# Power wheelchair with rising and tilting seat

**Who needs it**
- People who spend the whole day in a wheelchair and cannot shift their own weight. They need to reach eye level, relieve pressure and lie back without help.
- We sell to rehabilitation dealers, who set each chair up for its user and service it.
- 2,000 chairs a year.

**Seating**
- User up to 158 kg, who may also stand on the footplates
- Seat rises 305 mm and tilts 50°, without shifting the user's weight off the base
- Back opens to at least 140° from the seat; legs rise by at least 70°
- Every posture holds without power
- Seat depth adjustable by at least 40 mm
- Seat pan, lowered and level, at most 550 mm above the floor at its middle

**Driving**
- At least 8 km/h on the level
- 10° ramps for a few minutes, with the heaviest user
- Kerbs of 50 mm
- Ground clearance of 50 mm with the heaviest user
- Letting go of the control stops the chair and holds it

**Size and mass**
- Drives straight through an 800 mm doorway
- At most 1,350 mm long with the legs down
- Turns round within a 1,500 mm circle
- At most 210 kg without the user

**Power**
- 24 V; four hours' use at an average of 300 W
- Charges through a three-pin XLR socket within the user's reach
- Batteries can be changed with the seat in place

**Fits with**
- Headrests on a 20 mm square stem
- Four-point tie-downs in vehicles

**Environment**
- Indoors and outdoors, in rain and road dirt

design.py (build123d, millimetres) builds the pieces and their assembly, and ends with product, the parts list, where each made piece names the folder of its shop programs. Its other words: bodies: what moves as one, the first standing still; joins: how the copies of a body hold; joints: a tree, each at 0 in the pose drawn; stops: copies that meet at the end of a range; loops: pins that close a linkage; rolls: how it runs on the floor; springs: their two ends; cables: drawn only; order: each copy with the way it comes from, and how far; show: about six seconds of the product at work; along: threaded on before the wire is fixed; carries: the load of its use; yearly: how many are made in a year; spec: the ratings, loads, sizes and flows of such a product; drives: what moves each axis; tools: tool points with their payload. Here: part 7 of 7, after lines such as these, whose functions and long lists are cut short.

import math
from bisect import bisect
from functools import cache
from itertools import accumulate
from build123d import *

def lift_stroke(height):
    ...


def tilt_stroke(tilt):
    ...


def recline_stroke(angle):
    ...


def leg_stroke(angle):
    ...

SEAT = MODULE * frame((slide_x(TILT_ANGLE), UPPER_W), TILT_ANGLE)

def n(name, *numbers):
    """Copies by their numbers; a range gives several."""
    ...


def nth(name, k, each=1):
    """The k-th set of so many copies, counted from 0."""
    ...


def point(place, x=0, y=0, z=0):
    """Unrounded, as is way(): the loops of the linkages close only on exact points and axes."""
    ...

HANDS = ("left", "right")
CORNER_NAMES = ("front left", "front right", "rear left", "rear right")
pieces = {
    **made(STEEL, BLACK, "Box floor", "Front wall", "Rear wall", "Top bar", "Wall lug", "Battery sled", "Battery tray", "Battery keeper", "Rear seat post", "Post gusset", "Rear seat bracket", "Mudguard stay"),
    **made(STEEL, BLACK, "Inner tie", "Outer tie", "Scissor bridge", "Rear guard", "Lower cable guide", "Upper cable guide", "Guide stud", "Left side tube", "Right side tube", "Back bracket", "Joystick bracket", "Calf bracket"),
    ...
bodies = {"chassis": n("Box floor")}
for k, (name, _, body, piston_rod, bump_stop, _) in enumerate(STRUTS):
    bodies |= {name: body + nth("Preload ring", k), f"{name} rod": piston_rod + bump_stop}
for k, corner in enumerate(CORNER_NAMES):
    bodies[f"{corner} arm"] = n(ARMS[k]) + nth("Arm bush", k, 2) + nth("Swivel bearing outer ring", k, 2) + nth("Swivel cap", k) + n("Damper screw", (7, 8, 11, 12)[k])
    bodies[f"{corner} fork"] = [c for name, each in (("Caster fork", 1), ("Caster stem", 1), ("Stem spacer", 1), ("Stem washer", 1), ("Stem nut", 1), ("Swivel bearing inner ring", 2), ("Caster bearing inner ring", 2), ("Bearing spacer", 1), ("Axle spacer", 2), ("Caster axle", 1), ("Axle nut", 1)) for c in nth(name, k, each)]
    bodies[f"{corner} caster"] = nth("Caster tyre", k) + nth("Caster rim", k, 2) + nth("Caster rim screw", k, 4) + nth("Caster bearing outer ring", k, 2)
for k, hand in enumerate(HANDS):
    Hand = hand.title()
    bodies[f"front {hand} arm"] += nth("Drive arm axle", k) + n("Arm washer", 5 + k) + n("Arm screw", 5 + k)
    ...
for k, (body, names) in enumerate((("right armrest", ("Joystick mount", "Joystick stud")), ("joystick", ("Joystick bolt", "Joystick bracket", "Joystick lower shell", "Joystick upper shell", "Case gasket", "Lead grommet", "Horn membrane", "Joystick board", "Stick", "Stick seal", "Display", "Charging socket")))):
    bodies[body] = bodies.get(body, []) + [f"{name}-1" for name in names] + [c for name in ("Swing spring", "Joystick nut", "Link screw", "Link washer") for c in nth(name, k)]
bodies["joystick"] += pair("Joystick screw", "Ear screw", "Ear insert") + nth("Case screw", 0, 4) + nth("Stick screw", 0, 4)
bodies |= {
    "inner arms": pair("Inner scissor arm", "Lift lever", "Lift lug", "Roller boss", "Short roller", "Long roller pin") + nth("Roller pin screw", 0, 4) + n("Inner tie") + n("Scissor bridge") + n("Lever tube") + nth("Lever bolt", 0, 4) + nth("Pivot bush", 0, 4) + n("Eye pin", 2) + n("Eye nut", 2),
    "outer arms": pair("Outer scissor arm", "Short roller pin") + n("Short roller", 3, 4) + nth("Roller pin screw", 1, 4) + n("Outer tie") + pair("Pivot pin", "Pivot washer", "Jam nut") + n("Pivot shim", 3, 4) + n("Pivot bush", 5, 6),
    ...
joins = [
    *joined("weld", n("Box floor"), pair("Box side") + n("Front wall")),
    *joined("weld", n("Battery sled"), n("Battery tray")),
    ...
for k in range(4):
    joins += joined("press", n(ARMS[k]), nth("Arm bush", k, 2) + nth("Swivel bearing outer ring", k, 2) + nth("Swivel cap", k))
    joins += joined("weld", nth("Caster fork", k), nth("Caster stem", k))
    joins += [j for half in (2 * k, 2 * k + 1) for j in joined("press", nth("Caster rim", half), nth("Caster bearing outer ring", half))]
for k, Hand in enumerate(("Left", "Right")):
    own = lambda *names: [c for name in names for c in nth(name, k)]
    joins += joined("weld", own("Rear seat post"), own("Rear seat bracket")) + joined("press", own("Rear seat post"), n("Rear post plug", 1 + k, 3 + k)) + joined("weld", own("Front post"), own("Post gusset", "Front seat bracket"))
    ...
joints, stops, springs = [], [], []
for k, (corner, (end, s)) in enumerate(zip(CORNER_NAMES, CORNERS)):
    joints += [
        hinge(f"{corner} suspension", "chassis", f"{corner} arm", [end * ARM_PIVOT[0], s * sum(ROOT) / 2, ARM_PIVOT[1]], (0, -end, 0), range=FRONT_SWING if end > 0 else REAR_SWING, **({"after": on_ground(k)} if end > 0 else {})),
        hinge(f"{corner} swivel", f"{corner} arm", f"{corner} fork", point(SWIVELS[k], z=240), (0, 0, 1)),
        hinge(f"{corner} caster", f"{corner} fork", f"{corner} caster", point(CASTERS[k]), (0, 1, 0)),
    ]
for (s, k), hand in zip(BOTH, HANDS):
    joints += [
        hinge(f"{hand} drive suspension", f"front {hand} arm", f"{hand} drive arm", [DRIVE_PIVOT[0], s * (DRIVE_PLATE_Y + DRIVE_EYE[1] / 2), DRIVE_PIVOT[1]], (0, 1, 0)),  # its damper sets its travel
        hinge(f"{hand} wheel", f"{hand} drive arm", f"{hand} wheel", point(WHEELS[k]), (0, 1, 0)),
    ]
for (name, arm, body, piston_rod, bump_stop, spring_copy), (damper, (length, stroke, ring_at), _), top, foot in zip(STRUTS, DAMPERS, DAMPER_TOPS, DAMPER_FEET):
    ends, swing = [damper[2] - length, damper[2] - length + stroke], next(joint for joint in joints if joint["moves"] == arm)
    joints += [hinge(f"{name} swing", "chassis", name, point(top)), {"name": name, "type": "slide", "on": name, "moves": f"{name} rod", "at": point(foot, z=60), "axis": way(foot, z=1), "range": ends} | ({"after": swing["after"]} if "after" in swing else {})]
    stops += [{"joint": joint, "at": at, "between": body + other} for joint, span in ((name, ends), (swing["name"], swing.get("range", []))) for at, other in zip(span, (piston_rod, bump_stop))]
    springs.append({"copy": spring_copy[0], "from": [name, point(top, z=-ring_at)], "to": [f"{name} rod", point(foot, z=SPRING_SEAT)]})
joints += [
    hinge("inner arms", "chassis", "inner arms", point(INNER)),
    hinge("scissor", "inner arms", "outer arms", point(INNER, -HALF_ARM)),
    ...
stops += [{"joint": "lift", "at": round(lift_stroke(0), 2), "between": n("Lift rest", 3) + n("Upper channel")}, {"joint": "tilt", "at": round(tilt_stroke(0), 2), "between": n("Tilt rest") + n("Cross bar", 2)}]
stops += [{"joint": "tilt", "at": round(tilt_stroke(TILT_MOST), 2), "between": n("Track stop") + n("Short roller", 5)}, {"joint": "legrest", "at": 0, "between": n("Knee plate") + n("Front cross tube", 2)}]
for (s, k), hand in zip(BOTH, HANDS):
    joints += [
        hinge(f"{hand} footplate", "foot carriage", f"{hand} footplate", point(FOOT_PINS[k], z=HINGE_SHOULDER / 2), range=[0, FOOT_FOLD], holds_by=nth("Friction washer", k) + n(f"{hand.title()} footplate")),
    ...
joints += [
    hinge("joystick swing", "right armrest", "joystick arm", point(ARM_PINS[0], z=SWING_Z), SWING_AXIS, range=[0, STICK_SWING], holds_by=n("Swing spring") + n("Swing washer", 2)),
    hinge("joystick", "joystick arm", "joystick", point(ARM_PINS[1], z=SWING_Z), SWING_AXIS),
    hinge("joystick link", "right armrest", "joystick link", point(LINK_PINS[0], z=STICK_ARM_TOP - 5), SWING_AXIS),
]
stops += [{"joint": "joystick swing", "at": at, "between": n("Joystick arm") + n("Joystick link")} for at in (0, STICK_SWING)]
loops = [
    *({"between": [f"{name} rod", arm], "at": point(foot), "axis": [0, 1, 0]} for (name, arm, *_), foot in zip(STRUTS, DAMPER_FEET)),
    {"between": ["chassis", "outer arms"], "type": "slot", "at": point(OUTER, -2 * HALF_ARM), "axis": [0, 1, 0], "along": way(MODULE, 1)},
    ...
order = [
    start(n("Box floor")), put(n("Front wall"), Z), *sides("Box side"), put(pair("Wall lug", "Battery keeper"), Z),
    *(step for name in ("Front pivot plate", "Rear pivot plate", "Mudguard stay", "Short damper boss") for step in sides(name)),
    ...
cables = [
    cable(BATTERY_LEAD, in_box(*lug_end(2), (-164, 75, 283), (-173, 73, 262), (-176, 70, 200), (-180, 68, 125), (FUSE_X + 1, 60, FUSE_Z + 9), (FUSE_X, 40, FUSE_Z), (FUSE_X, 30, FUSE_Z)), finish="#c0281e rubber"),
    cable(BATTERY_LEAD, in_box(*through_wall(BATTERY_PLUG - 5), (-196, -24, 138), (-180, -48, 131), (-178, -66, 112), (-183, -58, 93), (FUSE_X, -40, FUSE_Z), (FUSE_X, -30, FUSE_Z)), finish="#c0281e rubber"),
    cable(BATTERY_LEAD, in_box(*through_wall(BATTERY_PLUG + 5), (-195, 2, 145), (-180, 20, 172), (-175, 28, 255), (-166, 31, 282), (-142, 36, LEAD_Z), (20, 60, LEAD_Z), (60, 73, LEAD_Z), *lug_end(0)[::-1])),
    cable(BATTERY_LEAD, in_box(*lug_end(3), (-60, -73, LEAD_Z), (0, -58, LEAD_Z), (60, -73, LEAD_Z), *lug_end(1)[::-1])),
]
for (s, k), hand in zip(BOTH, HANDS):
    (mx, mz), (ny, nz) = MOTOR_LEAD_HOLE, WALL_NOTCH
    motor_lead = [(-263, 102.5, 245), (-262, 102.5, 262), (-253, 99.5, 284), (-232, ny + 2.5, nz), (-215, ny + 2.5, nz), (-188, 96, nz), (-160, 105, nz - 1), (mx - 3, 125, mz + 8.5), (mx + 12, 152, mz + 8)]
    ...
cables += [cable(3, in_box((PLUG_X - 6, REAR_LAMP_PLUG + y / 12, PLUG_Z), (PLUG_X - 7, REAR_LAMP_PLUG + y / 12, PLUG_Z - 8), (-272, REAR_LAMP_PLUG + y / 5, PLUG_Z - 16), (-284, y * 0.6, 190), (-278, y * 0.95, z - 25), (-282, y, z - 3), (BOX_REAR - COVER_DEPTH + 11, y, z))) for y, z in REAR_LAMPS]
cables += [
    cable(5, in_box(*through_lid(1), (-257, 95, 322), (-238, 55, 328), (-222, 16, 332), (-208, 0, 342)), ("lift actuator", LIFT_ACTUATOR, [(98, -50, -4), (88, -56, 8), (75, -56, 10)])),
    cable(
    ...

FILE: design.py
product = {
    "name": "Mid-wheel-drive power wheelchair with seat lift and tilt",
    "yearly": 2000,
    "pieces": pieces,
    "bodies": bodies,
    "joins": joins,
    "joints": joints,
    "stops": stops,
    "loops": loops,
    "springs": springs,
    "cables": cables,
    "order": order,
    # With its user it takes 6 N m a wheel on the level, and 57 (51 A) for the minutes of a 10 degree slope. An actuator's brake is its self-locking screw
    "drives": [
        *({"joint": f"{hand} wheel", "by": n(f"{hand.title()} gearmotor") + nth("Gearmotor shaft", k), "rated": 24, "peak": 100, "speed": 900, "brake": True} for k, hand in enumerate(HANDS)),
        *({"joint": name.lower(), "by": n(f"{name} actuator") + n(f"{name} actuator rod"), "rated": rated, "peak": peak, "speed": speed, "brake": True} for name, rated, peak, speed in (("Lift", 12000, 15000, 4.5), ("Tilt", 12000, 15000, 2.5), ("Recline", 3500, 4500, 5), ("Legrest", 6000, 7500, 4.5))),
        *({"joint": name, "by": nth("Slide actuator", k) + nth("Slide actuator rod", k), "rated": 1000, "peak": 1300, "speed": 8, "brake": True} for k, name in enumerate(("leg length", "back slide"))),
    ],
    "tools": [{"on": "Seat cushion-1", "at": point(SEAT, 330, 0, 135), "payload_kg": 158}],
    "carries": [{"on": ["Seat cushion-1"], "newtons": 1550}],
    "rolls": {"along": [1, 0, 0], "wheels": [*([f"{hand} wheel", f"Drive tyre-{k + 1}"] for k, hand in enumerate(HANDS)), *([f"{corner} caster", f"Caster tyre-{k + 1}"] for k, corner in enumerate(CORNER_NAMES))]},
    "show": [
        {"move": {"tilt": round(tilt_stroke(0.5), 1)}, "seconds": 1},
        {"move": {"lift": round(lift_stroke(0), 2)}, "seconds": 1.2},
        {"move": {"roll": 600}, "seconds": 1.2},
        {"move": {"lift": 0}, "seconds": 1.2},
        {"move": {"recline": round(recline_stroke(45), 1), "back slide": 75, "legrest": round(leg_stroke(60), 1), "leg length": 100}, "seconds": 1},
        {"move": {"recline": 0, "back slide": 0, "legrest": 0, "leg length": 0, "tilt": 0, "roll": 0}, "seconds": 1.2},
    ],
    "spec": {"grams": 188000, "volts": 24, "watts": 300, "run_hours": 4, "use": "vehicle, outdoor"},
}
